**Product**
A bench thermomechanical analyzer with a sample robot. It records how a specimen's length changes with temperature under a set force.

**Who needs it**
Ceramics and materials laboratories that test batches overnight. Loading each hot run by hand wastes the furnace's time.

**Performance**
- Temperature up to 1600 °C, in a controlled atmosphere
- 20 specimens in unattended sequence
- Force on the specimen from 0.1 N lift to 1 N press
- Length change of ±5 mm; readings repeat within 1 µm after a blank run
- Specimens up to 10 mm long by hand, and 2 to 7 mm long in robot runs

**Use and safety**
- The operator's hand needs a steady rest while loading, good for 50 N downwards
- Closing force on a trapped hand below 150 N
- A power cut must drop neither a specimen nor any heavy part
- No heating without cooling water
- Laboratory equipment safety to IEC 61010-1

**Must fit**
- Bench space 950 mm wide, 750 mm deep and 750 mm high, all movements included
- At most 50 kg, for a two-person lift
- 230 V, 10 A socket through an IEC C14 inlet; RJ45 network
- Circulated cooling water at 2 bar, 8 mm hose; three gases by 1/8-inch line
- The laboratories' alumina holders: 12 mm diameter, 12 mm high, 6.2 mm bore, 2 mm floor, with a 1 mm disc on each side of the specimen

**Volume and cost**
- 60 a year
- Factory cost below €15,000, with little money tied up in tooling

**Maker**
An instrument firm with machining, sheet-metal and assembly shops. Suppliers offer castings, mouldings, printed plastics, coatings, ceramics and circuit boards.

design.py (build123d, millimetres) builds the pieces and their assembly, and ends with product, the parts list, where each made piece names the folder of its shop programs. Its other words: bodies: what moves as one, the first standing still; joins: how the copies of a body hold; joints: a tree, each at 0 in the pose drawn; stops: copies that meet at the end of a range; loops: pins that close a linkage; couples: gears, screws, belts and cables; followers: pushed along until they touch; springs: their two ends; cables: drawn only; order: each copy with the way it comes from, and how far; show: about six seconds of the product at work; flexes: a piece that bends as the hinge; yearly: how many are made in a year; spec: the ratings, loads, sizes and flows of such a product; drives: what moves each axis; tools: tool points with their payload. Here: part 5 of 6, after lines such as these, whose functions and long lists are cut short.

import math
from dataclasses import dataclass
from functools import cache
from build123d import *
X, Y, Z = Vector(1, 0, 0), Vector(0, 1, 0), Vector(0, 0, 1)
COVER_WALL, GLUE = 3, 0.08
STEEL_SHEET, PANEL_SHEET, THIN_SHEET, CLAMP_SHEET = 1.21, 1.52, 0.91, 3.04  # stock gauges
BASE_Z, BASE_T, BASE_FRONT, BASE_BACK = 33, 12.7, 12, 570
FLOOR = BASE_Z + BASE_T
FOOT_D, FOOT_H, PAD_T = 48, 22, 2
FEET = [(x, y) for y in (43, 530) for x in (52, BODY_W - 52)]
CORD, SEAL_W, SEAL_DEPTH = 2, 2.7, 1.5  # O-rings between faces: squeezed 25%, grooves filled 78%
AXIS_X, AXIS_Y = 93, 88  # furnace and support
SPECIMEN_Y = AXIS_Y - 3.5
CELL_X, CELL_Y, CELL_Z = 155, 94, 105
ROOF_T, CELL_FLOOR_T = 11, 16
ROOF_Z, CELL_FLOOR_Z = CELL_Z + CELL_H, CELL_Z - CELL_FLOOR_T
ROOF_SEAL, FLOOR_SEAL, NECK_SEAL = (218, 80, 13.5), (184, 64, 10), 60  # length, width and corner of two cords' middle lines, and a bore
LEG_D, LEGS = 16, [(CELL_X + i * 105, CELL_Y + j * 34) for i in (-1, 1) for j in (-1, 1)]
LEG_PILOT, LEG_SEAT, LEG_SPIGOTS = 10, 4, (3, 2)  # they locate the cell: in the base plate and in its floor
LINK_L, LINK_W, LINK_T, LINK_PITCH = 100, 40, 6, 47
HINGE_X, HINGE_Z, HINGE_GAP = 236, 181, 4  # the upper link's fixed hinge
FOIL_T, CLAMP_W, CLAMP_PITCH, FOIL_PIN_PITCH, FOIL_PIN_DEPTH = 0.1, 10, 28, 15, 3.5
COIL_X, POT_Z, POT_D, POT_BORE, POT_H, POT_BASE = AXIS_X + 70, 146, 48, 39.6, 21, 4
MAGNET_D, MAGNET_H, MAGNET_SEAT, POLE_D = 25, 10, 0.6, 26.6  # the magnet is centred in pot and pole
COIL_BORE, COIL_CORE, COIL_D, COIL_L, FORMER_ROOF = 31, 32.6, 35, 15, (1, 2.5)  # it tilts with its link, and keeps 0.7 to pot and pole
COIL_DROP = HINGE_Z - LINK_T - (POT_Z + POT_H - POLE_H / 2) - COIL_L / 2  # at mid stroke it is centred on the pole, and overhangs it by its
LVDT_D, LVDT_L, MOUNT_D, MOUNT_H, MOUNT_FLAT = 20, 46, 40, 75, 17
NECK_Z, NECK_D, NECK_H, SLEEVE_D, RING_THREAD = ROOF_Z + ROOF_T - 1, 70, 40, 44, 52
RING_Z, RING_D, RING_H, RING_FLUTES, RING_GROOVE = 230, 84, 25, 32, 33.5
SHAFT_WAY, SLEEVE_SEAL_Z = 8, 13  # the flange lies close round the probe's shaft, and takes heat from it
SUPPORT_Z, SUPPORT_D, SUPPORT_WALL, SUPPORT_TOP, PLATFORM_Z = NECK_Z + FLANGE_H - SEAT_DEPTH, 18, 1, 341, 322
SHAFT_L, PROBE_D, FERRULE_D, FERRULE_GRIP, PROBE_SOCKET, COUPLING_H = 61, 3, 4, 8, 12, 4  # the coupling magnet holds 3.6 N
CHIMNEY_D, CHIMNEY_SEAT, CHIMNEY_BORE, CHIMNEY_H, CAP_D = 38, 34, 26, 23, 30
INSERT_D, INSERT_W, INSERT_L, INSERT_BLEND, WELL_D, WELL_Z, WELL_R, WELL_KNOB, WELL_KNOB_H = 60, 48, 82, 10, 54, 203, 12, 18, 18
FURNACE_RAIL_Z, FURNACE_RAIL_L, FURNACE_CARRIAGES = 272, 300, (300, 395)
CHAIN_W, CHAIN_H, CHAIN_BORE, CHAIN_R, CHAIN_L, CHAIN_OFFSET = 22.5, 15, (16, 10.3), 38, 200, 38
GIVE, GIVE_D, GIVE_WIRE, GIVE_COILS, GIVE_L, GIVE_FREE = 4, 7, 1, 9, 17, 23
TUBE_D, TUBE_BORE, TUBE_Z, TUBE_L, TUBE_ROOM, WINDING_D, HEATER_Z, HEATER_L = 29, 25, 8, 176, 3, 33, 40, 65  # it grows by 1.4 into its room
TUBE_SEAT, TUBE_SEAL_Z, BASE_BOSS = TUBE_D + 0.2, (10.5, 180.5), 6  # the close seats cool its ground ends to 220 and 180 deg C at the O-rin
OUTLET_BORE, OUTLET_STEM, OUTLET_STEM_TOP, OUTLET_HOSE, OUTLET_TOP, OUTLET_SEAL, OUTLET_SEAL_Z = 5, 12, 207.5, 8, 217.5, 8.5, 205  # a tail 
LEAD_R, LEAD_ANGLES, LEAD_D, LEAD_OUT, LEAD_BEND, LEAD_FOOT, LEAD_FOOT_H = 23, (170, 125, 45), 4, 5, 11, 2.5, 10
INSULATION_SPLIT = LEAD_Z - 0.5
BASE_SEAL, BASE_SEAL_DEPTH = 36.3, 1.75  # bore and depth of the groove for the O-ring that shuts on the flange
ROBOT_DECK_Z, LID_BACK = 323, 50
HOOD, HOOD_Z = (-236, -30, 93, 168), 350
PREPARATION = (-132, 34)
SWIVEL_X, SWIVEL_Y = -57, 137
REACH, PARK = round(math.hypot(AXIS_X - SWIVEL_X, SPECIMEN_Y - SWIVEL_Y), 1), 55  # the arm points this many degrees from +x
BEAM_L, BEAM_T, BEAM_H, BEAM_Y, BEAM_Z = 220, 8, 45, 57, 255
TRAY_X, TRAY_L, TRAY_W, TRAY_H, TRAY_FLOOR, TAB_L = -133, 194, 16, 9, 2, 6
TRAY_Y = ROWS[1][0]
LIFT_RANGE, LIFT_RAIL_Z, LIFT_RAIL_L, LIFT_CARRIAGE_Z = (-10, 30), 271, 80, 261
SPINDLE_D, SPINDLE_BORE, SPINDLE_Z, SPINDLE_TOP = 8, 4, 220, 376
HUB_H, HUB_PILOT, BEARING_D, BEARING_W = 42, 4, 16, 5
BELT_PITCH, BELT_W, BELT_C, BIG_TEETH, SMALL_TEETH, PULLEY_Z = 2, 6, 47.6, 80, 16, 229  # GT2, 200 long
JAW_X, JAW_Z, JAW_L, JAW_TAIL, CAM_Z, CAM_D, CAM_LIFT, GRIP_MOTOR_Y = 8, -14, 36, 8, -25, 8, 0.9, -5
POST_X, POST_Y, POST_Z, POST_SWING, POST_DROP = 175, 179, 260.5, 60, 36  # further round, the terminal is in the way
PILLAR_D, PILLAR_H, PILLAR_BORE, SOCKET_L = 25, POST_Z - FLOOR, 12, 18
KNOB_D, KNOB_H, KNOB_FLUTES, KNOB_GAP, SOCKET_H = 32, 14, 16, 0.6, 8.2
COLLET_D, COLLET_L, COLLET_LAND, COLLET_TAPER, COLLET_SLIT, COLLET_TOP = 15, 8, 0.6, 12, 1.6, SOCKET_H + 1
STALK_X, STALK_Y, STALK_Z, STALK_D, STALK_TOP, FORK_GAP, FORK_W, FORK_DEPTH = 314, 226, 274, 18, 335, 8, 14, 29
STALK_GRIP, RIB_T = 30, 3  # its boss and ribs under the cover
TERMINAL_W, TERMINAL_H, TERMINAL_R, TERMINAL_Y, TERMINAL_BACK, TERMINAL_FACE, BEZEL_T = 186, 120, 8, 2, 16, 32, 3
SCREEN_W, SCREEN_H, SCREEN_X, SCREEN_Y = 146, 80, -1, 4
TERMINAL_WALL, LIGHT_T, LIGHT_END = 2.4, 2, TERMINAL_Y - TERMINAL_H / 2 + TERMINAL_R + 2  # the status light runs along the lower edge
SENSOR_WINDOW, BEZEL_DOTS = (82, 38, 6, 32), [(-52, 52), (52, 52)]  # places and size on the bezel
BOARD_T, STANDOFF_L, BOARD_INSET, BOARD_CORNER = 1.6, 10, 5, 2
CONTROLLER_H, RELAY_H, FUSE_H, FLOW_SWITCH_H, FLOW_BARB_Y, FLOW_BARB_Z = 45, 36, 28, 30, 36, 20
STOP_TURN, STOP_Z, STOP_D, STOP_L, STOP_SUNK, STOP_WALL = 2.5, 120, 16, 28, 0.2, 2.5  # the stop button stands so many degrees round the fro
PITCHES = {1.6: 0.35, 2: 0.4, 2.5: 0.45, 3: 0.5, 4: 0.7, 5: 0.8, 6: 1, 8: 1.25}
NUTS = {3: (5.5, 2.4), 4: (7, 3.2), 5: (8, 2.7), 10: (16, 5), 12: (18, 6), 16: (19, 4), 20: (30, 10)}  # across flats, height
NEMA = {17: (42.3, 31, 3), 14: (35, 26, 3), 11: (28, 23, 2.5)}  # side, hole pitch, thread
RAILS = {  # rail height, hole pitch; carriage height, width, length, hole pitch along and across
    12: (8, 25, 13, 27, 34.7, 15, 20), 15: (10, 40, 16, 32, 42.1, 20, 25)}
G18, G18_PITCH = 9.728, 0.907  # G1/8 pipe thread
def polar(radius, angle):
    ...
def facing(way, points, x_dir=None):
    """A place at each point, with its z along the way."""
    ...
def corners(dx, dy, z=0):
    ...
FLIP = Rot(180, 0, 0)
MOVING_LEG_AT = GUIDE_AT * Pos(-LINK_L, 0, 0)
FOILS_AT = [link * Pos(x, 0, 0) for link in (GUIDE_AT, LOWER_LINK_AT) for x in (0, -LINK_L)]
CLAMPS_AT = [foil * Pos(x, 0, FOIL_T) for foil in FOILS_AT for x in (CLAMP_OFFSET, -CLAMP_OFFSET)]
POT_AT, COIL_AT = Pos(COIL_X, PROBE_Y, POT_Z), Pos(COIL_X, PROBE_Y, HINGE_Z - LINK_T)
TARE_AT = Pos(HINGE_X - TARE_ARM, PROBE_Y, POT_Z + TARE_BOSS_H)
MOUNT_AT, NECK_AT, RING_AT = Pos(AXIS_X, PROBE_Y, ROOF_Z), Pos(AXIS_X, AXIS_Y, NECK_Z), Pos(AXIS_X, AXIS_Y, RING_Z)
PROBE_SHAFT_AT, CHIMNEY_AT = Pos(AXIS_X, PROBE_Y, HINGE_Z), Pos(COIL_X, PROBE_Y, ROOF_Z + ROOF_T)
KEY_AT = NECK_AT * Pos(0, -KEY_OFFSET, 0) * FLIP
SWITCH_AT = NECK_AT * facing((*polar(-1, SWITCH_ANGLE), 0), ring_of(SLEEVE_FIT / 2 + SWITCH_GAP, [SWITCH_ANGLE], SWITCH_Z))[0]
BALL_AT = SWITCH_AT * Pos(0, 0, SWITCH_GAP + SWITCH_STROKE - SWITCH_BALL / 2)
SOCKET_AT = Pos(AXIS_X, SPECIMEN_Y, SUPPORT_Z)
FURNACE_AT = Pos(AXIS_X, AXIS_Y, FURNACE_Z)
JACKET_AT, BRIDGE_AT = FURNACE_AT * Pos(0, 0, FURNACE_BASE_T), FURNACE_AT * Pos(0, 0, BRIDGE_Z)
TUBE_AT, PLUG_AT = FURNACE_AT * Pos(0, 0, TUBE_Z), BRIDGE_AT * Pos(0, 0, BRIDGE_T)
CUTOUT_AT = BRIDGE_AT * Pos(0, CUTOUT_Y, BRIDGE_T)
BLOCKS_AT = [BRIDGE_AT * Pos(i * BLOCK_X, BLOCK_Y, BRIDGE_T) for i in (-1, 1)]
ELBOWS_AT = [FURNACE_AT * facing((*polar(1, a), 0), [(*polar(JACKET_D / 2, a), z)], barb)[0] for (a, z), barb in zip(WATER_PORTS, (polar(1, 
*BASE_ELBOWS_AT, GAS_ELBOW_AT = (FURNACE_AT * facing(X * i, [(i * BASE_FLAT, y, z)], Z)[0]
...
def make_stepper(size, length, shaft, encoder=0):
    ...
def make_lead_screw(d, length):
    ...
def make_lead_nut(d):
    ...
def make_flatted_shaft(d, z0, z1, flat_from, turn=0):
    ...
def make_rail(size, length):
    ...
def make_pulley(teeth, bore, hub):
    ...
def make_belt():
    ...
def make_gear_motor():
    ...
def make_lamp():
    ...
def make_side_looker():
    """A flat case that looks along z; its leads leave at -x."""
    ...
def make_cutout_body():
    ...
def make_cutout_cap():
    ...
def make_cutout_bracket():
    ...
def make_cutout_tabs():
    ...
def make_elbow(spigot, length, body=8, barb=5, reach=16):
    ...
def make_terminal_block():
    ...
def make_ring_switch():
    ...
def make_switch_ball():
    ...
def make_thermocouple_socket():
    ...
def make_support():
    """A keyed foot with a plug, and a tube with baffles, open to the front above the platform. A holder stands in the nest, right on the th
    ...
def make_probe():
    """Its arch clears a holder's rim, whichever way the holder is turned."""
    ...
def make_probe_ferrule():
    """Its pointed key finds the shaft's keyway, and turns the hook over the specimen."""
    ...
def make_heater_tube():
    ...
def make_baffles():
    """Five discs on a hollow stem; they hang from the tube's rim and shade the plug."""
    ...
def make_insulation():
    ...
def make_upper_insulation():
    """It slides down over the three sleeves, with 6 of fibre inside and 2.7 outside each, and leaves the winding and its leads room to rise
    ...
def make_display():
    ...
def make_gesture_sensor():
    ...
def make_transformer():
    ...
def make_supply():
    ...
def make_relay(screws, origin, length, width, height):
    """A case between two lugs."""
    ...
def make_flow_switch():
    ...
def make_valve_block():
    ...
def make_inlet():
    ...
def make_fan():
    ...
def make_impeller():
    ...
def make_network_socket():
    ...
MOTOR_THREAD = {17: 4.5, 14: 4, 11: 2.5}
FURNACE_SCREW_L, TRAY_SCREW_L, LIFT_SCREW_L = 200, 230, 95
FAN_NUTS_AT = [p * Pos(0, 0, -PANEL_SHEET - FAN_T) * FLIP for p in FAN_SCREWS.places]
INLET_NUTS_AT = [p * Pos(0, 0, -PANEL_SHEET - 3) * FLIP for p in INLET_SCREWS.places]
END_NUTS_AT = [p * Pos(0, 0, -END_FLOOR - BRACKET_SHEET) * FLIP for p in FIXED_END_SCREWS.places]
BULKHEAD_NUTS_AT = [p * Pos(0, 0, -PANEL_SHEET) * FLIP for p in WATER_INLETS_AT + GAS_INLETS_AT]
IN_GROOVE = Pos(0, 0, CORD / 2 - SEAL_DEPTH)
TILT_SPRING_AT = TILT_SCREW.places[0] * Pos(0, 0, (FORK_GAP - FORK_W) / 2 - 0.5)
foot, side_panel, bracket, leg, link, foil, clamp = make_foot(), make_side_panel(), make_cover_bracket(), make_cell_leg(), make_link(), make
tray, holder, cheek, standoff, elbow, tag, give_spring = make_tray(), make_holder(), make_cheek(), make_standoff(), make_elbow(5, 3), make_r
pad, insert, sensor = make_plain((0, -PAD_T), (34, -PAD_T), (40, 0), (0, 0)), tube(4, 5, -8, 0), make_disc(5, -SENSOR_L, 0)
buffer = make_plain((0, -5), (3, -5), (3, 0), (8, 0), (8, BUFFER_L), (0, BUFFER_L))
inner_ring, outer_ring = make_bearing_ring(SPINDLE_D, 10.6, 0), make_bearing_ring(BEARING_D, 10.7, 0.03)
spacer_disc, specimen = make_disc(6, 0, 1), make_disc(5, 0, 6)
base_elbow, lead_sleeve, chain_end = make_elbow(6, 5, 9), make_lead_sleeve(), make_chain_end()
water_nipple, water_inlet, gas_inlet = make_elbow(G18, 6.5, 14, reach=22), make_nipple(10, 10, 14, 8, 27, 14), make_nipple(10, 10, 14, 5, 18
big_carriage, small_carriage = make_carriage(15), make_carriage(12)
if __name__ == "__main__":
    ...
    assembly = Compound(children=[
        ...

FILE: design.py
        MOVING_LEG_AT * make_moving_leg(),  # Moving leg-1
        *[place * foil for place in FOILS_AT],  # Flexure foil
        *[place * clamp for place in CLAMPS_AT],  # Foil clamp
        TARE_AT * make_tare_spring(),  # Tare spring-1
        POT_AT * make_magnet_pot(),  # Magnet pot-1
        POT_AT * Pos(0, 0, POT_BASE - MAGNET_SEAT) * make_disc(MAGNET_D, 0, MAGNET_H),  # Force magnet-1
        POT_AT * Pos(0, 0, POT_BASE - MAGNET_SEAT + MAGNET_H) * make_pole_piece(),  # Pole piece-1
        COIL_AT * make_coil_former(),  # Coil former-1
        COIL_AT * tube(COIL_CORE + 0.1, COIL_D, -COIL_DROP - COIL_L, -COIL_DROP),  # Force coil-1
        COIL_AT * Pos(0, 0, LINK_T) * make_weight(),  # Adjustment weight-1
        PROBE_SHAFT_AT * make_probe_shaft(),  # Probe shaft-1
        PROBE_SHAFT_AT * Pos(0, 0, SHAFT_L - PROBE_SOCKET - COUPLING_H) * make_disc(FERRULE_D, 0, COUPLING_H),  # Coupling magnet-1
        PROBE_SHAFT_AT * Pos(0, 0, SHAFT_L) * make_probe_ferrule(),  # Probe ferrule-1
        PROBE_SHAFT_AT * Pos(0, 0, SHAFT_L) * make_probe(),  # Probe-1
        PROBE_SHAFT_AT * make_plain((0, -50), (3, -50), (3, -30), (1.5, -30), (1.5, -3), (0, -3)),  # LVDT core-1
        MOUNT_AT * Pos(0, 0, -MOUNT_H) * tube(5, LVDT_D, 0, LVDT_L),  # LVDT-1
        MOUNT_AT * make_sensor_mount(),  # Sensor mount-1
        NECK_AT * make_neck(),  # Neck-1
        NECK_AT * IN_GROOVE * make_o_ring(NECK_SEAL),  # Neck O-ring-1
        RING_AT * make_height_ring(),  # Height ring-1
        NECK_AT * make_support_flange(),  # Support flange-1
        NECK_AT * Pos(0, 0, SLEEVE_SEAL_Z) * make_o_ring(SLEEVE_D),  # Sleeve O-ring-1
        SOCKET_AT * make_thermocouple_socket(),  # Thermocouple socket-1
        SWITCH_AT * make_ring_switch(),  # Ring switch-1
        BALL_AT * make_switch_ball(),  # Switch ball-1
        KEY_AT * make_plain((0, -6), (3, -6), (3, 0), (4, 0), (4, 20), (7, 20), (7, 23), (0, 23)),  # Key screw-1
        Pos(AXIS_X, AXIS_Y, SUPPORT_Z) * make_support(),  # Sample support-1
        CHIMNEY_AT * make_chimney(),  # Chimney-1
        CHIMNEY_AT * Pos(0, 0, CHIMNEY_H) * make_deck_cap(),  # Deck cap-1
        CHIMNEY_AT * Pos(0, 0, CHIMNEY_H - 5) * make_o_ring(22),  # Cap O-ring-1
        SPINE_AT * make_spine(),  # Spine-1
        COLUMN_AT * make_column_cover(),  # Column cover-1
        SHELF_AT * make_motor_shelf(),  # Motor shelf-1
        SHELF_AT * make_stepper(17, 48, 8),  # Furnace motor-1
        SHELF_AT * make_lead_screw(8, FURNACE_SCREW_L),  # Furnace lead screw-1
        FURNACE_NUT_AT * make_lead_nut(8),  # Furnace lead nut-1
        *[place * give_spring for place in GIVE_AT],  # Give spring
        *[place * tube(3.2, 4.5, 0, GIVE_L - GIVE) for place in GIVE_AT],  # Give spacer
        *[place * Pos(0, 0, GIVE_L) * tube(3.2, 7, 0, 0.5) for place in GIVE_AT],  # Give washer
        *[place * Pos(0, 0, GIVE_L + 0.5) * make_lock_nut(3) for place in GIVE_AT],  # Give nut
        NUT_SENSOR_AT * sensor,  # Nut sensor-1
        FURNACE_RAIL_AT * make_rail(15, FURNACE_RAIL_L),  # Furnace rail-1
        *[place * big_carriage for place in FURNACE_CARRIAGES_AT],  # Furnace carriage
        PLATE_AT * make_carriage_plate(),  # Carriage plate-1
        LUG_AT * make_nut_lug(),  # Nut lug-1
        CHAIN_BRACKET_AT * make_chain_bracket(),  # Chain bracket-1
        *[place * chain_end for place in CHAIN_ENDS_AT],  # Chain end
        *[place * make_lock_nut(3) for place in END_NUTS_AT],  # Chain nut
        BRIDGE_AT * make_bridge(),  # Bridge-1
        FURNACE_AT * make_furnace_base(),  # Furnace base-1
        FURNACE_AT * Pos(0, 0, BASE_SEAL_DEPTH - CORD / 2) * make_o_ring(BASE_SEAL - 0.3),  # Furnace O-ring-1
        *[FURNACE_AT * Pos(0, 0, z) * make_o_ring(TUBE_D) for z in TUBE_SEAL_Z],  # Tube O-ring
        FURNACE_AT * Pos(0, 0, OUTLET_SEAL_Z) * make_o_ring(OUTLET_SEAL),  # Outlet O-ring-1
        CUTOUT_AT * make_cutout_body(),  # Cut-out body-1
        CUTOUT_AT * make_cutout_cap(),  # Cut-out cap-1
        CUTOUT_AT * make_cutout_bracket(),  # Cut-out bracket-1
        CUTOUT_AT * make_cutout_tabs(),  # Cut-out tabs-1
        JACKET_AT * make_jacket(),  # Water jacket-1
        JACKET_AT * make_jacket_sleeve(),  # Jacket sleeve-1
        *[place * elbow for place in ELBOWS_AT],  # Water elbow
        *[place * base_elbow for place in BASE_ELBOWS_AT],  # Base elbow
        GAS_ELBOW_AT * make_elbow(5, 4, barb=3),  # Gas elbow-1
        BLOCKS_AT[0] * make_terminal_block(),  # Heater terminal block-1
        BLOCKS_AT[1] * make_terminal_block(),  # Thermocouple terminal block-1
        TUBE_AT * make_heater_tube(),  # Heater tube-1
        *[FURNACE_AT * Rot(0, 0, angle) * lead_sleeve for angle in LEAD_ANGLES],  # Lead sleeve
        TUBE_AT * Pos(0, 0, TUBE_L) * make_baffles(),  # Baffles-1
        JACKET_AT * Pos(0, 0, BASE_BOSS) * make_insulation(),  # Insulation-1
        FURNACE_AT * Pos(0, 0, INSULATION_SPLIT) * make_upper_insulation(),  # Upper insulation-1
        PLUG_AT * make_top_plug(),  # Top plug-1
        FURNACE_AT * Pos(0, 0, WELL_Z) * make_outlet_knob(),  # Outlet knob-1
        FURNACE_AT * make_furnace_cover(),  # Furnace cover-1
        FURNACE_AT * make_furnace_cap(),  # Furnace cap-1
        FURNACE_AT * make_cap_insert(),  # Cap insert-1
        FURNACE_AT * make_shroud(),  # Shroud-1
        *[place * sensor for place in (FURNACE_SENSOR_AT, TRAY_SENSOR_AT, LIFT_SENSOR_AT, SWIVEL_SENSOR_AT)],  # Optical sensor
        *[place * make_nut(5) for place in SENSOR_NUTS_AT],  # Sensor nut
        FOOT_PLATE_AT * make_foot_plate(),  # Foot plate-1
        UPRIGHT_AT * make_upright(),  # Upright-1
        *[place * cheek for place in CHEEKS_AT],  # Cheek
        BEAM_AT * make_beam(),  # Beam-1
        END_PLATE_AT * make_end_plate(),  # End plate-1
        TRAY_RAIL_AT * make_rail(12, BEAM_L - 2),  # Tray rail-1
        TRAY_CARRIAGE_AT * small_carriage,  # Tray carriage-1
        TRAY_MOTOR_AT * make_stepper(17, 20, 8, 12),  # Tray motor-1
        TRAY_MOTOR_AT * make_lead_screw(8, TRAY_SCREW_L),  # Tray lead screw-1
        TRAY_NUT_AT * make_lead_nut(8),  # Tray lead nut-1
        *[place * inner_ring for place in (TRAY_BEARING_AT, *SWIVEL_BEARINGS_AT)],  # Bearing inner ring
        *[place * outer_ring for place in (TRAY_BEARING_AT, *SWIVEL_BEARINGS_AT)],  # Bearing outer ring
        *[place * buffer for place in BUFFERS_AT],  # Buffer
        SLIDER_AT * make_slider(),  # Slider-1
        TABLE_AT * make_table(),  # Table-1
        *[place * tray for place in TRAYS_AT],  # Tray
        *[place * holder for place in HOLDERS_AT],  # Holder
        *[place * Pos(0, 0, 2) * spacer_disc for place in HOLDERS_AT],  # Lower disc
        *[place * Pos(0, 0, 3) * specimen for place in HOLDERS_AT],  # Specimen
        *[place * Pos(0, 0, 9) * spacer_disc for place in HOLDERS_AT],  # Upper disc
        LIFT_RAIL_AT * make_rail(12, LIFT_RAIL_L),  # Lift rail-1
        LIFT_CARRIAGE_AT * small_carriage,  # Lift carriage-1
        LIFT_AT * make_lift_bracket(),  # Lift bracket-1
        LIFT_SHELF_AT * make_lift_shelf(),  # Lift shelf-1
        LIFT_SHELF_AT * make_stepper(11, 32, 6, 10),  # Lift motor-1
        LIFT_SHELF_AT * make_lead_screw(6, LIFT_SCREW_L),  # Lift lead screw-1
        LIFT_NUT_AT * make_lead_nut(6),  # Lift lead nut-1
        HUB_AT * make_bearing_hub(),  # Bearing hub-1
        Pos(SWIVEL_X, SWIVEL_Y, SPINDLE_Z) * make_spindle(),  # Spindle-1
        BIG_PULLEY_AT * Pos(0, 0, 9) * make_spindle_spacer(),  # Spindle spacer-1
        HUB_AT * Pos(0, 0, HUB_H) * tube(8.2, 10.5, 0, 0.5),  # Spindle wave washer-1
        COLLAR_AT * make_spindle_collar(),  # Spindle collar-1
        BIG_PULLEY_AT * make_pulley(BIG_TEETH, SPINDLE_D, 20),  # Swivel pulley-1
        SMALL_PULLEY_AT * make_pulley(SMALL_TEETH, 5, 13),  # Swivel pinion-1
        Pos(SWIVEL_X, SWIVEL_Y, PULLEY_Z + 1.5) * make_belt(),  # Belt-1
        SWIVEL_MOTOR_AT * make_stepper(14, 34, 5, 12),  # Swivel motor-1
        SWIVEL_MOTOR_AT * make_flatted_shaft(5, -7, 22, 3),  # Swivel motor shaft-1
        ARM_AT * make_arm(),  # Arm-1
        GRIPPER_AT * make_gripper_body(),  # Gripper body-1
        GRIPPER_AT * make_gripper_cover(),  # Gripper cover-1
        JAWS_AT[0] * make_outer_jaw(),  # Outer jaw-1
        JAWS_AT[1] * make_inner_jaw(),  # Inner jaw-1
        GRIPPER_AT * facing(X, [(1.5 - JAW_X, 0, JAW_Z + JAW_TAIL)])[0] * make_jaw_spring(),  # Jaw spring-1
        GRIP_MOTOR_AT * make_gear_motor(),  # Gripper motor-1
        GRIP_MOTOR_AT * make_flatted_shaft(3, -3, 10, 1, 90),  # Gripper motor shaft-1
        CAM_AT * make_gripper_cam(),  # Gripper cam-1
        BARRIER_AT[0] * make_side_looker(),  # Barrier emitter-1
        BARRIER_AT[1] * make_side_looker(),  # Barrier receiver-1
        HERE * make_robot_housing(),  # Robot housing-1
        HERE * make_service_hatch(),  # Service hatch-1
        HERE * make_robot_deck(),  # Robot deck-1
        HERE * make_robot_lid(),  # Robot lid-1
        HERE * make_lamp_lens(),  # Lamp lens-1
        LAMP_AT * make_lamp(),  # Status lamp-1
        Pos(0, 0, HOOD_Z) * make_bin(),  # Bin-1
        Pos(*PREPARATION, ROBOT_DECK_Z - 3) * make_preparation_cup(),  # Preparation cup-1
        Pos(SWIVEL_X, SWIVEL_Y, HOOD_Z - COVER_WALL - 2) * make_wiper(),  # Wiper-1
        REST_AT * make_hand_rest(),  # Hand rest-1
        POST_AT * make_rest_rod(),  # Rest rod-1
        POST_AT * make_rod_socket(),  # Rod socket-1
        POST_AT * make_rod_collet(),  # Rod collet-1
        PILLAR_AT * make_pillar(),  # Pillar-1
        POST_AT * Pos(0, 0, KNOB_GAP) * make_rod_knob(),  # Rod knob-1
        POST_AT * Pos(0, 0, COLLET_TOP + 1.25) * make_o_ring(9.5),  # Friction O-ring-1
        STALK_AT * make_stalk(),  # Stalk-1
        STALK_AT * tube(12.2, 24, -STALK_GRIP - 1, -STALK_GRIP),  # Stalk washer-1
        STALK_AT * Pos(0, 0, -STALK_GRIP - 1) * FLIP * make_nut(12),  # Stalk nut-1
        TERMINAL_AT * make_terminal_shell(),  # Terminal shell-1
        TERMINAL_AT * make_terminal_bezel(),  # Terminal bezel-1
        TERMINAL_AT * Pos(0, 0, TERMINAL_FACE - BEZEL_T - LIGHT_T) * make_light_strip(),  # Light strip-1
        TERMINAL_AT * Pos(SCREEN_X, SCREEN_Y, 0) * make_display(),  # Display-1
        TERMINAL_AT * Pos(*SENSOR_WINDOW[:2], TERMINAL_FACE - 1) * make_sensor_window(),  # Sensor window-1
        GESTURE_AT * make_gesture_sensor(),  # Gesture sensor-1
        TILT_SPRING_AT * make_plain((4.2, 0.1), (8, 0), (8, 0.4), (4.2, 0.5)),  # Tilt disc spring-1
        TILT_SPRING_AT * FLIP * tube(4.3, 9, 0, 0.8),  # Tilt washer-1
        TILT_SCREW.places[0] * Pos(0, 0, -FORK_W) * FLIP * make_lock_nut(4),  # Tilt nut-1
        TRANSFORMER_AT * make_transformer(),  # Transformer-1
        SUPPLY_AT * make_supply(),  # Power supply-1
        SSR_AT * make_relay(SSR_SCREWS, SSR_AT, 38, 45, CONTROLLER_H),  # Solid-state relay-1
        RELAY_AT * make_relay(RELAY_SCREWS, RELAY_AT, 50, 34, RELAY_H),  # Safety relay-1
        FUSE_AT * make_relay(FUSE_SCREWS, FUSE_AT, 50, 16, FUSE_H),  # Heater fuse-1
        FLOW_SWITCH_AT * make_flow_switch(),  # Flow switch-1
        VALVES_AT * make_valve_block(),  # Valve block-1
        MAIN_BOARD_AT * make_main_board(),  # Main board-1
        ANALOGUE_BOARD_AT * make_analogue_board(),  # Analogue board-1
        ROBOT_BOARD_AT * make_robot_board(),  # Robot board-1
        *[place * standoff for place in BASE_STANDOFFS_AT],  # Standoff
        *[place * standoff for place in ROBOT_STANDOFFS_AT],  # Robot standoff
        *[place * tag for place in (*EARTH_TAGS_AT, EARTH_AT)],  # Earth tag
        *[place * tag for place in BOND_TAGS_AT],  # Bonding tag
        *[place * make_disc(4, 0, 10) for place in STUDS_AT],  # Earth stud
        *[place * Pos(0, 0, TAG_T) * make_lock_nut(4) for place in EARTH_TAGS_AT[:3]],  # Earth nut
        INLET_AT * make_inlet(),  # Mains inlet-1
        *[place * make_lock_nut(3) for place in INLET_NUTS_AT],  # Inlet nut

        FAN_AT * make_fan(),  # Fan-1
        FAN_AT * make_impeller(),  # Fan impeller-1
        *[place * make_lock_nut(4) for place in FAN_NUTS_AT],  # Fan nut
        NETWORK_AT * make_network_socket(),  # Network socket-1
        NETWORK_AT * Pos(0, 0, -PANEL_SHEET) * FLIP * make_nut(20),  # Network nut-1
        *[place * water_inlet for place in WATER_INLETS_AT],  # Water bulkhead
        *[place * gas_inlet for place in GAS_INLETS_AT],  # Gas bulkhead
        *[place * make_nut(10) for place in BULKHEAD_NUTS_AT],  # Bulkhead nut
        *LEFT_COVER_SCREWS.copies(),  # Left cover screw
        *RIGHT_COVER_SCREWS.copies(),  # Right cover screw
        *SIDE_SCREW.copies(),  # Side screw
        *RIGHT_PANEL_SCREWS.copies(),  # Right panel screw
        *LEFT_PANEL_SCREWS.copies(),  # Left panel screw
        *REAR_BASE_SCREWS.copies(),  # Rear base screw
        *REAR_SIDE_SCREWS.copies(),  # Rear side screw
        *TOP_SCREWS.copies(),  # Top cover screw
        *LEG_SCREWS.copies(),  # Leg screw
        *ROOF_SCREWS.copies(),  # Roof screw
        *CELL_FLOOR_SCREWS.copies(),  # Cell floor screw
        *POST_SCREWS.copies(),  # Post screw
        *POST_DOWELS.copies(),  # Post dowel
        *ROOF_DOWELS.copies(),  # Roof dowel
        *CELL_FLOOR_DOWELS.copies(),  # Cell floor dowel
        *POST_PINS.copies(),  # Post foil pin
        *UPPER_LINK_PINS.copies(),  # Upper link foil pin
        *LOWER_LINK_PINS.copies(),  # Lower link foil pin
        *LEG_PINS.copies(),  # Leg foil pin
        *POT_SCREWS.copies(),  # Pot screw
        *PROBE_STOP.copies(),  # Probe stop pin
        *SHAFT_SCREW.copies(),  # Shaft set screw
        *MOUNT_SCREWS.copies(),  # Mount screw
        *LVDT_SCREW.copies(),  # Sensor set screw
        *NECK_SCREWS.copies(),  # Neck screw
        *RING_SCREWS.copies(),  # Ring set screw
        *NOTCH_PIN.copies(),  # Support key pin
        *SPINE_SCREWS.copies(),  # Spine screw
        *SPINE_DOWEL.copies(),  # Spine dowel
        *SPINE_DIAMOND.copies(),  # Spine diamond pin
        *FURNACE_STOP.copies(),  # Furnace stop pin
        *SHELF_SCREWS.copies(),  # Shelf screw
        *COLUMN_SCREWS.copies(),  # Column cover screw
        *FURNACE_RAIL_SCREWS.copies(),  # Furnace rail screw
        *FURNACE_CARRIAGE_SCREWS.copies(),  # Furnace carriage screw
        *FURNACE_MOTOR_SCREWS.copies(),  # Furnace motor screw
        *FURNACE_NUT_SCREWS.copies(),  # Furnace nut screw
        *LUG_SCREWS.copies(),  # Lug screw
        *MOVING_END_SCREWS.copies(),  # Moving end screw
        *FIXED_END_SCREWS.copies(),  # Fixed end screw
        *CHAIN_BRACKET_SCREWS.copies(),  # Chain bracket screw
        *BRIDGE_SCREWS.copies(),  # Bridge screw
        *BRIDGE_DOWELS.copies(),  # Bridge dowel
        *BLOCK_SCREWS.copies(),  # Terminal block screw
        *JACKET_TOP_SCREWS.copies(),  # Jacket top screw
        *JACKET_BASE_SCREWS.copies(),  # Jacket base screw
        *PLUG_SCREWS.copies(),  # Plug screw
        *FURNACE_COVER_SCREWS.copies(),  # Furnace cover screw
        *CUTOUT_SCREWS.copies(),  # Cut-out screw
        *SHROUD_SCREWS.copies(),  # Shroud screw
        *RIGHT_CAP_SCREW.copies(),  # Right cap screw
        *LEFT_CAP_SCREW.copies(),  # Left cap screw
        *FOOT_PLATE_SCREWS.copies(),  # Foot plate screw
        *FOOT_PLATE_DOWEL.copies(),  # Foot plate dowel
        *FOOT_PLATE_DIAMOND.copies(),  # Foot plate diamond pin
        *UPRIGHT_SCREWS.copies(),  # Upright screw
        *UPRIGHT_DOWEL.copies(),  # Upright dowel
        *UPRIGHT_DIAMOND.copies(),  # Upright diamond pin
        *CHEEK_SCREWS.copies(),  # Cheek screw
        *TOE_SCREWS.copies(),  # Toe screw
        *HOUSING_SCREWS.copies(),  # Housing screw
        *BEAM_SCREWS.copies(),  # Beam screw
        *END_PLATE_SCREWS.copies(),  # End plate screw
        *TRAY_RAIL_SCREWS.copies(),  # Tray rail screw
        *TRAY_CARRIAGE_SCREWS.copies(),  # Tray carriage screw
        *TRAY_MOTOR_SCREWS.copies(),  # Tray motor screw
        *TRAY_NUT_SCREWS.copies(),  # Tray nut screw
        *TABLE_SCREWS.copies(),  # Table screw
        *TABLE_DOWELS.copies(),  # Table dowel
        *LIFT_RAIL_SCREWS.copies(),  # Lift rail screw
        *LIFT_CARRIAGE_SCREWS.copies(),  # Lift carriage screw
        *LIFT_STOPS.copies(),  # Lift stop pin
        *LIFT_SHELF_SCREWS.copies(),  # Lift shelf screw
        *LIFT_MOTOR_SCREWS.copies(),  # Lift motor screw
        *LIFT_NUT_SCREWS.copies(),  # Lift nut screw
        *HUB_SCREWS.copies(),  # Hub screw
        *SWIVEL_MOTOR_SCREWS.copies(),  # Swivel motor screw
        *PULLEY_SCREW.copies(),  # Pulley set screw
        *PINION_SCREW.copies(),  # Pinion set screw
        *COLLAR_SCREW.copies(),  # Collar set screw
        *ARM_SCREW.copies(),  # Arm set screw
        *GRIPPER_SCREWS.copies(),  # Gripper screw
        *GRIP_MOTOR_SCREWS.copies(),  # Gripper motor screw
        *GRIP_COVER_SCREWS.copies(),  # Gripper cover screw
        *JAW_PINS.copies(),  # Jaw pin
        *CAM_PIN.copies(),  # Cam stop pin
        *DECK_SCREWS.copies(),  # Deck screw
        *LID_SCREWS.copies(),  # Lid screw
        *LID_SIDE_SCREW.copies(),  # Lid side screw
        *HATCH_SCREWS.copies(),  # Hatch screw
        *PILLAR_SCREW.copies(),  # Pillar screw
        *ROD_STOP.copies(),  # Rod stop screw
        *TILT_SCREW.copies(),  # Tilt screw
        *TILT_STOP.copies(),  # Tilt stop pin
        *TERMINAL_SCREWS.copies(),  # Terminal screw
        *TRANSFORMER_SCREW.copies(),  # Transformer bolt
        *SUPPLY_SCREWS.copies(),  # Supply screw
        *SSR_SCREWS.copies(),  # Solid-state relay screw
        *RELAY_SCREWS.copies(),  # Safety relay screw
        *VALVE_SCREWS.copies(),  # Valve block screw
        *FUSE_SCREWS.copies(),  # Fuse holder screw
        *FLOW_SWITCH_SCREWS.copies(),  # Flow switch screw
        *SIDE_PARTITION_SCREWS.copies(),  # Side partition screw
        *FRONT_PARTITION_SCREWS.copies(),  # Front partition screw
        *EARTH_SCREW.copies(),  # Earth screw
        *BOND_SCREW.copies(),  # Bonding screw
        *FURNACE_EARTH_SCREW.copies(),  # Furnace earth screw
        *BOARD_SCREWS.copies(),  # Board screw
        *ROBOT_BOARD_SCREWS.copies(),  # Robot board screw
        *FAN_SCREWS.copies(),  # Fan screw
        *INLET_SCREWS.copies(),  # Inlet screw
        *CLAMP_SCREWS[0].copies(),  # Post upper clamp screw
        *CLAMP_SCREWS[1].copies(),  # Upper link root clamp screw
        *CLAMP_SCREWS[2].copies(),  # Upper link tip clamp screw
        *CLAMP_SCREWS[3].copies(),  # Leg upper clamp screw
        *CLAMP_SCREWS[4].copies(),  # Post lower clamp screw
        *CLAMP_SCREWS[5].copies(),  # Lower link root clamp screw
        *CLAMP_SCREWS[6].copies(),  # Lower link tip clamp screw
        *CLAMP_SCREWS[7].copies(),  # Leg lower clamp screw
    ])


# ---- The product
def made(folder, material, finish, **more):
    return {"folder": folder, "material": material, "finish": finish, **more}


def bought(name, material, finish, grams, *threads, **more):
    return {"bought": name, "material": material, "finish": finish, "grams": grams, **({"threads": list(threads)} if threads else {}), **more}


def thread(male, d, z0, z1, pitch=None, at=(0, 0)):
    return {"male": male, "d": d, "pitch": pitch or PITCHES[d], "from": [*at[:2], z0], "to": [*at[:2], z1]}


def square_of_threads(d, dx, dy, z0, z1):
    return [thread(False, d, z0, z1, at=tuple(c.position)) for c in corners(dx, dy)]


def stepper(name, size, grams):
    return bought(name, "steel", "black paint", grams, *square_of_threads(NEMA[size][2], NEMA[size][1], NEMA[size][1], 0, -MOTOR_THREAD[size]))


def carriage(name, size, grams):
    return bought(name, "bearing steel", "ground steel", grams, *square_of_threads(3, *RAILS[size][5:], RAILS[size][2], RAILS[size][2] - 4))


def pulley(teeth, bore, hub, screw, grams):
    return bought(f"flanged GT2 timing pulley, {teeth} teeth, bore {bore}, one set screw", ALU, "aluminium", grams,
                  {"male": False, "d": screw, "pitch": PITCHES[screw], "from": [bore / 2, 0, -3.5], "to": [hub / 2, 0, -3.5]})


def copies(*items):
    """Names of copies from screw sets, from (piece, count) and from pieces or copies named singly."""
    names = []
    for item in items:
        if isinstance(item, Screws):
            names += item.names
        elif isinstance(item, tuple):
            names += [f"{item[0]}-{k + 1}" for k in range(item[1])]
        else:
            names.append(item if item[-1].isdigit() else f"{item}-1")
    return names


def joined(how, host, *items):
    return [[name, copies(host)[0], how] for name in copies(*items)]


def listed(vector):
    return [round(v, 3) for v in vector]


def outward(place):
    return place.z_axis.direction


def put(way, travel, *items):
    return {"put": copies(*items), "from": listed(way), "travel": travel}


def first(*items):
    return {"put": copies(*items)}


def laid(how, *items):
    return {"put": copies(*items), "in_place": how}


def group(name, *steps):
    return {"group": name, "steps": [s for step in steps for s in (step if isinstance(step, list) else [step])]}


def fit(name, way, travel):
    return {"put": [f"@{name}"], "from": listed(way), "travel": travel}


def driven(*sets, way=None, travel=0):
    """Steps that drive in screws or pins, one for each direction of each set."""
    steps = []
    for screws in sets:
        ways = {}
        for name, place in zip(screws.names, screws.places):
            ways.setdefault(tuple(listed(way or outward(place))), []).append(name)
        steps += [put(w, travel or screws.length + 12, *names) for w, names in ways.items()]
    return steps


def earthed(k):
    """A panel's stud, with its tag and nut."""
    way = outward(STUDS_AT[k - 1])
    return [put(-way, 15, f"Earth stud-{k}"), put(way, 15, f"Earth tag-{k}"), put(way, 15, f"Earth nut-{k}")]


def hinge(name, on, moves, at, axis, span=None, **more):
    return {"name": name, "type": "hinge", "on": on, "moves": moves, "at": listed(at), "axis": listed(axis), **({"range": list(span)} if span else {}), **more}


def slide(name, on, moves, at, axis, span):
    return {**hinge(name, on, moves, at, axis, span), "type": "slide"}


def stop(joint, at, *pair):
    return {"joint": joint, "at": at, "between": copies(*pair)}


def lead_screw(joint, name, lead):
    return {"follows": f"{joint} screw", "drive": joint, "ratio": -360 / lead, "between": copies(f"{name} lead screw", f"{name} lead nut"), "unit": True}


def drive(joint, fixed, moving, rated, peak, speed):
    return {"joint": joint, "by": copies(fixed, moving), "rated": rated, "peak": peak, "speed": speed}


ALU, SHEET_ALU, STAINLESS, FERRITIC, SHEET_STEEL = "aluminium 6061-T6", "aluminium 5052-H32", "stainless steel 304", "stainless steel 430", "steel DC01"
WHITE, GREY, DARK, BARE, BRIGHT = "#e6e6e8 paint", "#9b9b9d paint", "#5e5f62 paint", "aluminium", "stainless steel"
FURNACE_MOTOR = "lead screw stepper motor 17 x 48, Tr8 x 2, 200 long, 2 A"
TRAY_MOTOR = "lead screw stepper motor 17 x 20 with encoder, Tr8 x 8, 230 long, 1 A"
LIFT_MOTOR = "lead screw stepper motor 11 x 32 with absolute multi-turn encoder, Tr6 x 1, 95 long, 0.7 A"
SWIVEL_MOTOR = "NEMA stepper motor 14, 35 x 34, D shaft 5, 0.18 N m, with absolute multi-turn encoder, 0.8 A"
GRIPPER_MOTOR = "gear motor 12 x 10 with D shaft and encoder, 12 V, 60 rpm, 0.3 A at stall"
FURNACE_RAIL, TRAY_RAIL, LIFT_RAIL = (f"profile rail and carriage miniature {size}, {length} long" for size, length in ((15, FURNACE_RAIL_L), (12, BEAM_L - 2), (12, LIFT_RAIL_L)))
LVDT, PROBE = "LVDT displacement sensor, +-5 mm, free core", "alumina measuring probe with 3 mm ball tip and keyed steel ferrule"
CUTOUT, CUTOUT_PARTS = "bimetal disc thermostat, 70 C, opens when hot, 10 A", [f"Cut-out {part}" for part in ("body", "cap", "bracket", "tabs")]
FAN = "brushless fan motor with frame and impeller, 80 x 25, 24 V 2 W"
HEATER = "gas-tight alumina furnace tube with ground ends, PtRh20 heater 40 V 900 W, sleeved cold ends and control thermocouple"
SWITCH = "precision ball-plunger switch M5 x 0.5, 24 V, break contact, repeats within 0.01"
STOP_BUTTON = "latching stop button for a 16 mm hole, red mushroom head, 2 break contacts 24 V 1 A, with nut"
BLOCKS = ["Heater terminal block", "Thermocouple terminal block"]
ALL_SCREWS = [value for value in list(globals().values()) if isinstance(value, Screws)] + CLAMP_SCREWS
HOLDERS, CLAMPS, FOILS = len(HOLDERS_AT), copies(("Foil clamp", 8)), copies(("Flexure foil", 4))
FLEX_AT = [(place * Pos(0, 0, FOIL_T / 2)).position for place in FOILS_AT]
ACROSS_ARM, SCREEN_WAY = ARM_AT.y_axis.direction, outward(TERMINAL_AT)
PULLEY_PAIR = ["Swivel pinion-1", "Swivel pulley-1"]
SWIVEL_RANGE, JAW_SWING = (0, 291), 5
REST_RANGE = {"slide": [-POST_DROP, 0], "turn": [0, POST_SWING]}
PASSING = 14  # at this lift the empty gripper clears hood and trays, and the arm the raised furnace
GRIP = 13.9  # at this turn of the cam the jaws meet a holder; it goes on to 0, and leaves the grip to the spring
ENTRY = -4.8  # at this lift a holder passes 1 over the nest's rim, and 0.8 under the raised probe
STAND_SWING = round(360 + math.degrees(math.atan2(SPECIMEN_Y - SWIVEL_Y, AXIS_X - SWIVEL_X)) - PARK, 2)
ROW_SWING = round(180 + math.degrees(math.asin((SWIVEL_Y - TRAY_Y) / REACH)) - PARK, 2)
BIN_SWING = round(180 + math.degrees(math.asin((SWIVEL_Y - BIN_Y) / REACH)) - PARK, 2)
ROW_SHIFT = round(SWIVEL_X + polar(REACH, PARK + ROW_SWING)[0] - TRAY_X - POCKETS[4], 2)  # brings the rear tray's fifth holder under the gripper

PIECES = {
    "Base plate": made("base_plate", ALU, BARE, threads=[thread(False, 8, 0, BASE_T, at=foot) for foot in FEET]),
    "Foot": made("foot", ALU, BARE, threads=[thread(True, 8, BASE_Z - PAD_T + 2, BASE_Z - PAD_T + 12)]),
    "Left cover": made("left_cover", "ASA", WHITE),
    "Right cover": made("right_cover", "ASA", WHITE),
    "Deck plate": made("deck_plate", STAINLESS, "#dcdcde paint"),
    "Vent": made("vent", SHEET_STEEL, DARK),
    "Warning plate": made("warning_plate", "ABS", "#e03c3c plastic"),
    "Name plate": made("name_plate", "PA12", "#77787a paint"),
    "Top cover": made("top_cover", "ABS", WHITE),
    "Cover bracket": made("cover_bracket", SHEET_STEEL, "zinc steel"),
    "Side panel": made("side_panel", SHEET_STEEL, WHITE),
    "Rear panel": made("rear_panel", SHEET_STEEL, WHITE),
    "Side partition": made("side_partition", SHEET_ALU, BARE),
    "Front partition": made("front_partition", SHEET_ALU, BARE),
    "Cell housing": made("cell_housing", ALU, BARE),
    "Cell floor": made("cell_floor", ALU, BARE, threads=[thread(False, 6, LEG_SPIGOTS[1] + 0.5, CELL_FLOOR_T, at=(x - CELL_X, y - CELL_Y)) for x, y in LEGS]),
    "Cell leg": made("cell_leg", ALU, BARE, threads=[thread(True, 6, *(CELL_FLOOR_Z - FLOOR + LEG_SPIGOTS[1] + z for z in (1.5, 8.5)))]),
    "Cell roof": made("cell_roof", ALU, BARE),
    "Guide post": made("guide_post", ALU, BARE),
    "Link": made("link", ALU, BARE, threads=[thread(False, 4, 0, -LINK_T, at=(COIL_X - HINGE_X, 0))]),
    "Moving leg": made("moving_leg", ALU, BARE),
    "Foil clamp": made("foil_clamp", SHEET_ALU, BARE),
    "Tare spring": made("tare_spring", STAINLESS, BRIGHT),
    "Magnet pot": made("magnet_pot", "free-cutting steel 11SMnPb30", "nickel"),
    "Pole piece": made("pole_piece", "free-cutting steel 11SMnPb30", "nickel"),
    "Coil former": made("coil_former", ALU, BARE, threads=[thread(True, 4, 1.1, LINK_T + 6)]),
    "Adjustment weight": made("adjustment_weight", STAINLESS, BRIGHT),
    "Probe shaft": made("probe_shaft", FERRITIC, BRIGHT),
    "Sensor mount": made("sensor_mount", FERRITIC, BRIGHT),
    "Neck": made("neck", ALU, BARE),
    "Height ring": made("height_ring", ALU, "#7c7d80 anodised aluminium", threads=[thread(False, RING_THREAD, NECK_Z + NECK_H - RING_Z, RING_H, 1)]),
    "Support flange": made("support_flange", FERRITIC, BRIGHT, threads=[thread(True, RING_THREAD, 30, 50.5, 1)]),
    "Chimney": made("chimney", ALU, BARE),
    "Deck cap": made("deck_cap", STAINLESS, BRIGHT),
    "Spine": made("spine", ALU, BARE),
    "Column cover": made("column_cover", STAINLESS, BRIGHT),
    "Motor shelf": made("motor_shelf", ALU, BARE),
    "Carriage plate": made("carriage_plate", ALU, BARE),
    "Nut lug": made("nut_lug", ALU, BARE),
    "Chain bracket": made("chain_bracket", SHEET_STEEL, "zinc steel"),
    "Give spring": made("give_spring", "spring steel", "steel"),
    "Bridge": made("bridge", ALU, BARE),
    "Furnace base": made("furnace_base", ALU, BARE),
    "Water jacket": made("water_jacket", STAINLESS, BRIGHT),
    "Jacket sleeve": made("jacket_sleeve", STAINLESS, BRIGHT),
    "Top plug": made("top_plug", STAINLESS, BRIGHT),
    "Outlet knob": made("outlet_knob", ALU, "#77787a anodised aluminium"),
    "Furnace cover": made("furnace_cover", "ASA", WHITE),
    "Furnace cap": made("furnace_cap", "PA12", WHITE),
    "Cap insert": made("cap_insert", "PA12", "#77787a paint"),
    "Shroud": made("shroud", SHEET_ALU, WHITE),
    "Foot plate": made("foot_plate", ALU, BARE),
    "Upright": made("upright", ALU, BARE),
    "Cheek": made("cheek", ALU, BARE),
    "Beam": made("beam", ALU, BARE),
    "End plate": made("end_plate", ALU, BARE),
    "Slider": made("slider", ALU, BARE),
    "Table": made("table", ALU, BARE),
    "Tray": made("tray", ALU, BARE),
    "Lift bracket": made("lift_bracket", ALU, BARE),
    "Lift shelf": made("lift_shelf", ALU, BARE),
    "Bearing hub": made("bearing_hub", ALU, BARE),
    "Spindle": made("spindle", "stainless steel 420", BRIGHT),
    "Spindle spacer": made("spindle_spacer", STAINLESS, BRIGHT),
    "Spindle collar": made("spindle_collar", STAINLESS, BRIGHT),
    "Arm": made("arm", ALU, BARE),
    "Gripper body": made("gripper_body", ALU, BARE),
    "Gripper cover": made("gripper_cover", SHEET_ALU, BARE),
    "Outer jaw": made("outer_jaw", STAINLESS, BRIGHT),
    "Inner jaw": made("inner_jaw", STAINLESS, BRIGHT),
    "Gripper cam": made("gripper_cam", STAINLESS, BRIGHT),
    "Jaw spring": made("jaw_spring", STAINLESS, BRIGHT),
    "Robot housing": made("robot_housing", "ASA", WHITE),
    "Service hatch": made("service_hatch", SHEET_STEEL, WHITE),
    "Robot deck": made("robot_deck", "PA12", WHITE),
    "Robot lid": made("robot_lid", "PA12", GREY),
    "Lamp lens": made("lamp_lens", "PA12", "#eef8e6 plastic"),
    "Bin": made("bin", "PA12", "#6a6b6e plastic"),
    "Preparation cup": made("preparation_cup", ALU, BARE),
    "Wiper": made("wiper", "rubber NBR", "black rubber"),
    "Hand rest": made("hand_rest", "PA12", GREY),
    "Rest rod": made("rest_rod", STAINLESS, BRIGHT),
    "Pillar": made("pillar", ALU, BARE, threads=[thread(False, 16, PILLAR_H, PILLAR_H - SOCKET_L - 0.5, 1)]),
    "Rod socket": made("rod_socket", "brass C360", "brass", threads=[thread(True, 20, 0, SOCKET_H, 1), thread(True, 16, -1.5, -SOCKET_L, 1)]),
    "Rod collet": made("rod_collet", "brass C360", "brass"),
    "Rod knob": made("rod_knob", ALU, "#6c6d70 anodised aluminium", threads=[thread(False, 20, 0, 7.1, 1)]),
    "Stalk": made("stalk", ALU, BARE),
    "Terminal shell": made("terminal_shell", "PA12", "#b9babd paint"),
    "Terminal bezel": made("terminal_bezel", "PA12", "#f0f0f2 paint"),
    "Light strip": made("light_strip", "acrylic", "#eef8e6 plastic"),
    "Sensor window": made("sensor_window", "acrylic", "#222226 plastic"),
    "Main board": made("main_board", "FR4", "green"),
    "Analogue board": made("analogue_board", "FR4", "green"),
    "Robot board": made("robot_board", "FR4", "green"),
    "Glass plate": bought("toughened glass 177 x 150 x 3, polished edges", "glass", "clear", 199),
    "Flexure foil": bought("etched copper-beryllium flexure, 0.1 thick", "copper-beryllium", "copper", 0.7, flexible=True),
    "Force coil": bought("self-supporting voice coil, 330 turns of 0.2 enamelled copper, 19 ohm", "copper", "copper", 10),
    "Probe": bought(PROBE, "alumina", "#f2f0ea ceramic", 3),
    "Probe ferrule": bought(PROBE, FERRITIC, "steel", 0.8),
    "Sample support": bought("alumina sample support with baffles, type R thermocouple and plug", "alumina", "#d9d8d4 ceramic", 32),
    "Thermocouple socket": bought("ceramic thermocouple socket 6 x 12, 2 poles, type R", "steatite", "#f2f0ea ceramic", 1),
    "Coupling magnet": bought("samarium-cobalt disc magnet 4 x 4, for 300 C", "samarium-cobalt", "nickel", 0.4),
    "LVDT": bought(LVDT, "stainless steel", BRIGHT, 60),
    "LVDT core": bought(LVDT, "nickel-iron", "steel", 1.5),
    "Key screw": bought("shoulder screw 4 x 20, M3", "stainless steel", BRIGHT, 3, thread(True, 3, 0, -6)),
    "Heater tube": bought(HEATER, "alumina", "#f2f0ea ceramic", 180),
    "Lead sleeve": bought(HEATER, "alumina", "#f2f0ea ceramic", 8),
    "Heater terminal block": bought("porcelain terminal block, 2 poles, 6 mm2, 32 A", "porcelain", "#f2f0ea ceramic", 20),
    "Thermocouple terminal block": bought("porcelain terminal block, 2 poles, for type R", "porcelain", "#f2f0ea ceramic", 20),
    "Baffles": bought("alumina radiation baffles for a 25 mm tube", "alumina", "#f2f0ea ceramic", 40),
    "Cut-out body": bought(CUTOUT, "phenolic", "black plastic", 2.4),
    "Cut-out cap": bought(CUTOUT, "aluminium", "aluminium", 0.8),
    "Cut-out bracket": bought(CUTOUT, "zinc steel", "zinc steel", 1.5),
    "Cut-out tabs": bought(CUTOUT, "tinned brass", "tin", 1.4),
    "Insulation": bought("alumina fibre insulating sleeve", "alumina fibre", "#fafafa ceramic", 45),
    "Upper insulation": bought("alumina fibre insulating sleeve with three lead bores", "alumina fibre", "#fafafa ceramic", 43),

    "Holder": bought("alumina sample holder", "alumina", "#f2f0ea ceramic", 3),
    "Lower disc": bought("alumina disc 6 x 1", "alumina", "#f2f0ea ceramic", 0.1),
    "Upper disc": bought("alumina disc 6 x 1", "alumina", "#f2f0ea ceramic", 0.1),
    "Specimen": bought("specimen 5 x 6", "ceramic", "#5a1c18 ceramic", 0.3, prop=True),
    "Furnace motor": stepper(FURNACE_MOTOR, 17, 364),
    "Furnace lead screw": bought(FURNACE_MOTOR, STAINLESS, "steel", 67),
    "Furnace lead nut": bought(FURNACE_MOTOR, "brass", "brass", 14),
    "Tray motor": stepper(TRAY_MOTOR, 17, 165),
    "Tray lead screw": bought(TRAY_MOTOR, STAINLESS, "steel", 77),
    "Tray lead nut": bought(TRAY_MOTOR, "brass", "brass", 14),
    "Lift motor": stepper(LIFT_MOTOR, 11, 120),
    "Lift lead screw": bought(LIFT_MOTOR, STAINLESS, "steel", 19),
    "Lift lead nut": bought(LIFT_MOTOR, "brass", "brass", 7),
    "Swivel motor": stepper(SWIVEL_MOTOR, 14, 185),
    "Swivel motor shaft": bought(SWIVEL_MOTOR, "steel", "steel", 5),
    "Gripper motor": bought(GRIPPER_MOTOR, "steel", "zinc steel", 10, *[thread(False, 1.6, 0, -2, at=(x, 0)) for x in (-4.5, 4.5)]),
    "Gripper motor shaft": bought(GRIPPER_MOTOR, "steel", "steel", 0.7),
    "Furnace rail": bought(FURNACE_RAIL, "bearing steel", "ground steel", 318),
    "Furnace carriage": carriage(FURNACE_RAIL, 15, 59),
    "Tray rail": bought(TRAY_RAIL, "bearing steel", "ground steel", 142),
    "Tray carriage": carriage(TRAY_RAIL, 12, 34),
    "Lift rail": bought(LIFT_RAIL, "bearing steel", "ground steel", 52),
    "Lift carriage": carriage(LIFT_RAIL, 12, 34),
    "Swivel pulley": pulley(BIG_TEETH, SPINDLE_D, 20, 4, 52),
    "Swivel pinion": pulley(SMALL_TEETH, 5, 13, 3, 3.5),
    "Belt": bought("timing belt round-tooth 2 mm, 6 wide, endless, 200 long, 100 teeth", "rubber", "black rubber", 1.5, flexible=True),
    "Buffer": bought("rubber buffer 8 x 8 with M3 stud", "rubber", "black rubber", 1, thread(True, 3, 0, -5)),
    "Optical sensor": bought("diffuse optical sensor M5 x 0.5, 24 V", "stainless steel", BRIGHT, 4, thread(True, 5, 0, -SENSOR_L, SENSOR_PITCH)),
    "Nut sensor": bought("inductive proximity sensor M5 x 0.5, 24 V, 0.7 mm on brass", "stainless steel", BRIGHT, 4, thread(True, 5, 0, -SENSOR_L, SENSOR_PITCH)),
    "Ring switch": bought(SWITCH, "stainless steel", BRIGHT, 4, thread(True, 5, 0, -SENSOR_L, SENSOR_PITCH)),
    "Switch ball": bought(SWITCH, "stainless steel", BRIGHT, 0.1),
    "Give spacer": bought("spacer sleeve 3.2 x 4.5 x 13", "brass", "nickel", 0.9),
    "Barrier emitter": bought("side-looking infrared emitter, 20 mA", "epoxy", "clear", 0.2),
    "Barrier receiver": bought("side-looking phototransistor", "epoxy", "black plastic", 0.2),
    "Status lamp": bought("green LED 3 mm with resistor, 12 V 10 mA", "epoxy", "green plastic", 0.2),
    "Spindle wave washer": bought("wave spring washer 8.2 x 10.5, 0.9 high free, 20 N at 0.5", "spring steel", "steel", 0.05),
    "Tilt disc spring": bought("disc spring DIN 2093 A, 8 x 4.2 x 0.4, 210 N", "spring steel", "steel", 0.1, flexible=True),
    **{f"{name} O-ring": bought(f"O-ring {bore} x 2, FKM 60 Shore", "rubber FKM", "black rubber", round(0.018 * (bore + 2), 1))
       for name, bore in (("Furnace", 35), ("Outlet", OUTLET_SEAL))},
    "Tube O-ring": bought(f"O-ring {TUBE_D} x 2, FFKM for 300 C", "rubber FFKM", "black rubber", 0.6),
    "Roof O-ring": bought("O-ring 180 x 2, NBR, laid as a rectangle", "rubber NBR", "black rubber", 2.3),
    "Floor O-ring": bought("O-ring 150 x 2, EPDM, laid as a rectangle", "rubber EPDM", "black rubber", 1.8),
    "Bonded seal": bought("bonded seal M4, 4.5 x 7 x 1, nitrile", "steel", "zinc steel", 0.15),
    "Stalk washer": bought("flat washer 12.2 x 24 x 1", "steel", "zinc steel", 3),
    "Display": bought("7-inch touch display with controller and status LEDs, 24 V 5 W", "glass", "#c3d6e8 plastic", 190),
    "Gesture sensor": bought("infrared proximity sensor module 9 x 16 with lead, I2C, 3.3 V 5 mA", "FR4", "black plastic", 0.6),
    "Transformer": bought("toroidal transformer 230 V to 40 V, 1000 VA, with thermal fuse and clamp discs", "steel", "black plastic", 7500),
    "Power supply": bought("enclosed power supply 230 V to 24 V 4.5 A 108 W", "aluminium", "aluminium", 340, *square_of_threads(3, 105, 77, 0, 5)),
    "Solid-state relay": bought("phase-angle solid-state relay for transformers, 230 V 10 A, 0-10 V set point, soft start, current limit set to 4.2 A", "plastic", "black plastic", 140),
    "Heater fuse": bought("touch-proof fuse holder with 25 A fuse 10 x 38", "plastic", "black plastic", 35),
    "Flow switch": bought("reed flow switch for water, shuts above 0.4 l/min, 24 V 0.5 A, 5 mm barbs", "PPS", "black plastic", 35),
    "Grommet": bought("rubber grommet for a 16 mm hole, 16 x 12, 1.5 mm panel", "rubber", "black rubber", 1.4, flexible=True),
    "Chain end": bought(f"end link with tie comb, of an energy chain {CHAIN_BORE[0]} x {CHAIN_BORE[1]}, R{CHAIN_R}, {CHAIN_L} long", "PA6-GF30", "black plastic", 4),
    "Safety relay": bought("flange-mounted power relay, coil 24 V, 2 contacts 230 V 25 A", "plastic", "black plastic", 90),
    "Valve block": bought("manifold with three solenoid gas valves 24 V 1 W, three needle restrictors and two outlets", "aluminium", "aluminium", 260),
    "Mains inlet": bought("IEC C14 inlet 250 V 10 A with switch, fuses and filter", "plastic", "black plastic", 70),
    "Fan": bought(FAN, "plastic", "black plastic", 60),
    "Fan impeller": bought(FAN, "plastic", "black plastic", 25),
    "Network socket": bought("RJ45 panel coupler M20 x 1", "plastic", "black plastic", 15, thread(True, 20, 0, -24, 1)),
    "Stop button": bought(STOP_BUTTON, "plastic", "#e03c3c plastic", 20, thread(True, STOP_D, 0, -12, 1)),
    "Stop nut": bought(STOP_BUTTON, "plastic", "black plastic", 1, thread(False, STOP_D, 0, NUTS[STOP_D][1], 1)),
    **{name: bought("ring terminal M4, 1.5 mm2", "copper", "yellow plastic", 1) for name in ("Earth tag", "Bonding tag")},
    "Water nipple": bought("elbow hose nipple G1/8, 5 mm", "brass", "nickel", 16, thread(True, G18, 0, -6.5, G18_PITCH)),
    "Water elbow": bought("weld-in hose elbow, 5 mm", STAINLESS, BRIGHT, 5),
    "Base elbow": bought("hose elbow M6, 5 mm", "brass", "nickel", 6, thread(True, 6, 0, -5)),
    "Gas elbow": bought("hose elbow M5, 3 mm", "brass", "nickel", 4, thread(True, 5, 0, -4)),
    "Access plug": bought("blanking plug M5 with seal", "brass", "nickel", 2, thread(True, 5, 0, -5)),
    "Gas nipple": bought("hose nipple M5, 3 mm", "brass", "nickel", 4, thread(True, 5, 0, -5)),
    "Water bulkhead": bought("bulkhead hose nipple M10 x 1, 8 mm to 5 mm", "brass", "nickel", 22, thread(True, 10, 0, -10, 1)),
    "Gas bulkhead": bought("bulkhead gas fitting M10 x 1, 1/8 inch", "brass", "nickel", 16, thread(True, 10, 0, -10, 1)),
    **{name: bought("male-female hexagon standoff M3 x 10 + 6", "brass", "brass", 2, thread(False, 3, 0, -6), thread(True, 3, -STANDOFF_L, -STANDOFF_L - 6))
       for name in ("Standoff", "Robot standoff")},
    **{name: {"bought": size} for name, size in {
        "Foot pad": "FOOT 40x2", "Threaded insert": "INSERT M4x8", "Clinch nut": "CLINCH M4", "Cell gland": "GLAND M12", "Force magnet": f"MAGNET {MAGNET_D}x{MAGNET_H}",
        "Neck O-ring": "ORING 60x2", "Sleeve O-ring": f"ORING {SLEEVE_D}x2", "Cap O-ring": "ORING 22x2", "Friction O-ring": "ORING 9.5x2",
        "Bearing inner ring": "BEARING 688", "Bearing outer ring": "BEARING 688", "Sensor nut": "ISO4035 M5x0.5", "Earth stud": "STUD M4x10",
        "Give washer": "ISO7089 M3", "Tilt washer": "ISO7089 M4", "Stalk nut": "ISO4035 M12x1", "Network nut": "ISO4035 M20x1", "Bulkhead nut": "ISO4035 M10x1",
        "Tilt nut": "ISO10511 M4", "Fan nut": "ISO10511 M4", "Earth nut": "ISO10511 M4", "Inlet nut": "ISO10511 M3", "Give nut": "ISO10511 M3", "Chain nut": "ISO10511 M3"}.items()},
    **{screws.name: {"bought": screws.bought, "material": "stainless steel A2"} for screws in ALL_SCREWS if screws.standard != DIAMOND},
    **{pin.name: bought(pin.bought, "hardened stainless steel", "ground steel", grams) for pin, grams in ((SPINE_DIAMOND, 3.2), (FOOT_PLATE_DIAMOND, 2.5), (UPRIGHT_DIAMOND, 1))},
}

BODIES = {
    "frame": ["Base plate-1"],
    "upper link": copies("Link-1", "Coil former", "Force coil", "Adjustment weight", *CLAMPS[1:3], *CLAMP_SCREWS[1:3], UPPER_LINK_PINS),
    "lower link": copies("Link-2", *CLAMPS[5:7], *CLAMP_SCREWS[5:7], LOWER_LINK_PINS),
    "probe": copies("Moving leg", "Probe shaft", "Coupling magnet", "Probe", "Probe ferrule", "LVDT core", *CLAMPS[3::4], *CLAMP_SCREWS[3::4], *FOILS[1::2], LEG_PINS, SHAFT_SCREW),
    "ring": copies("Height ring", RING_SCREWS),
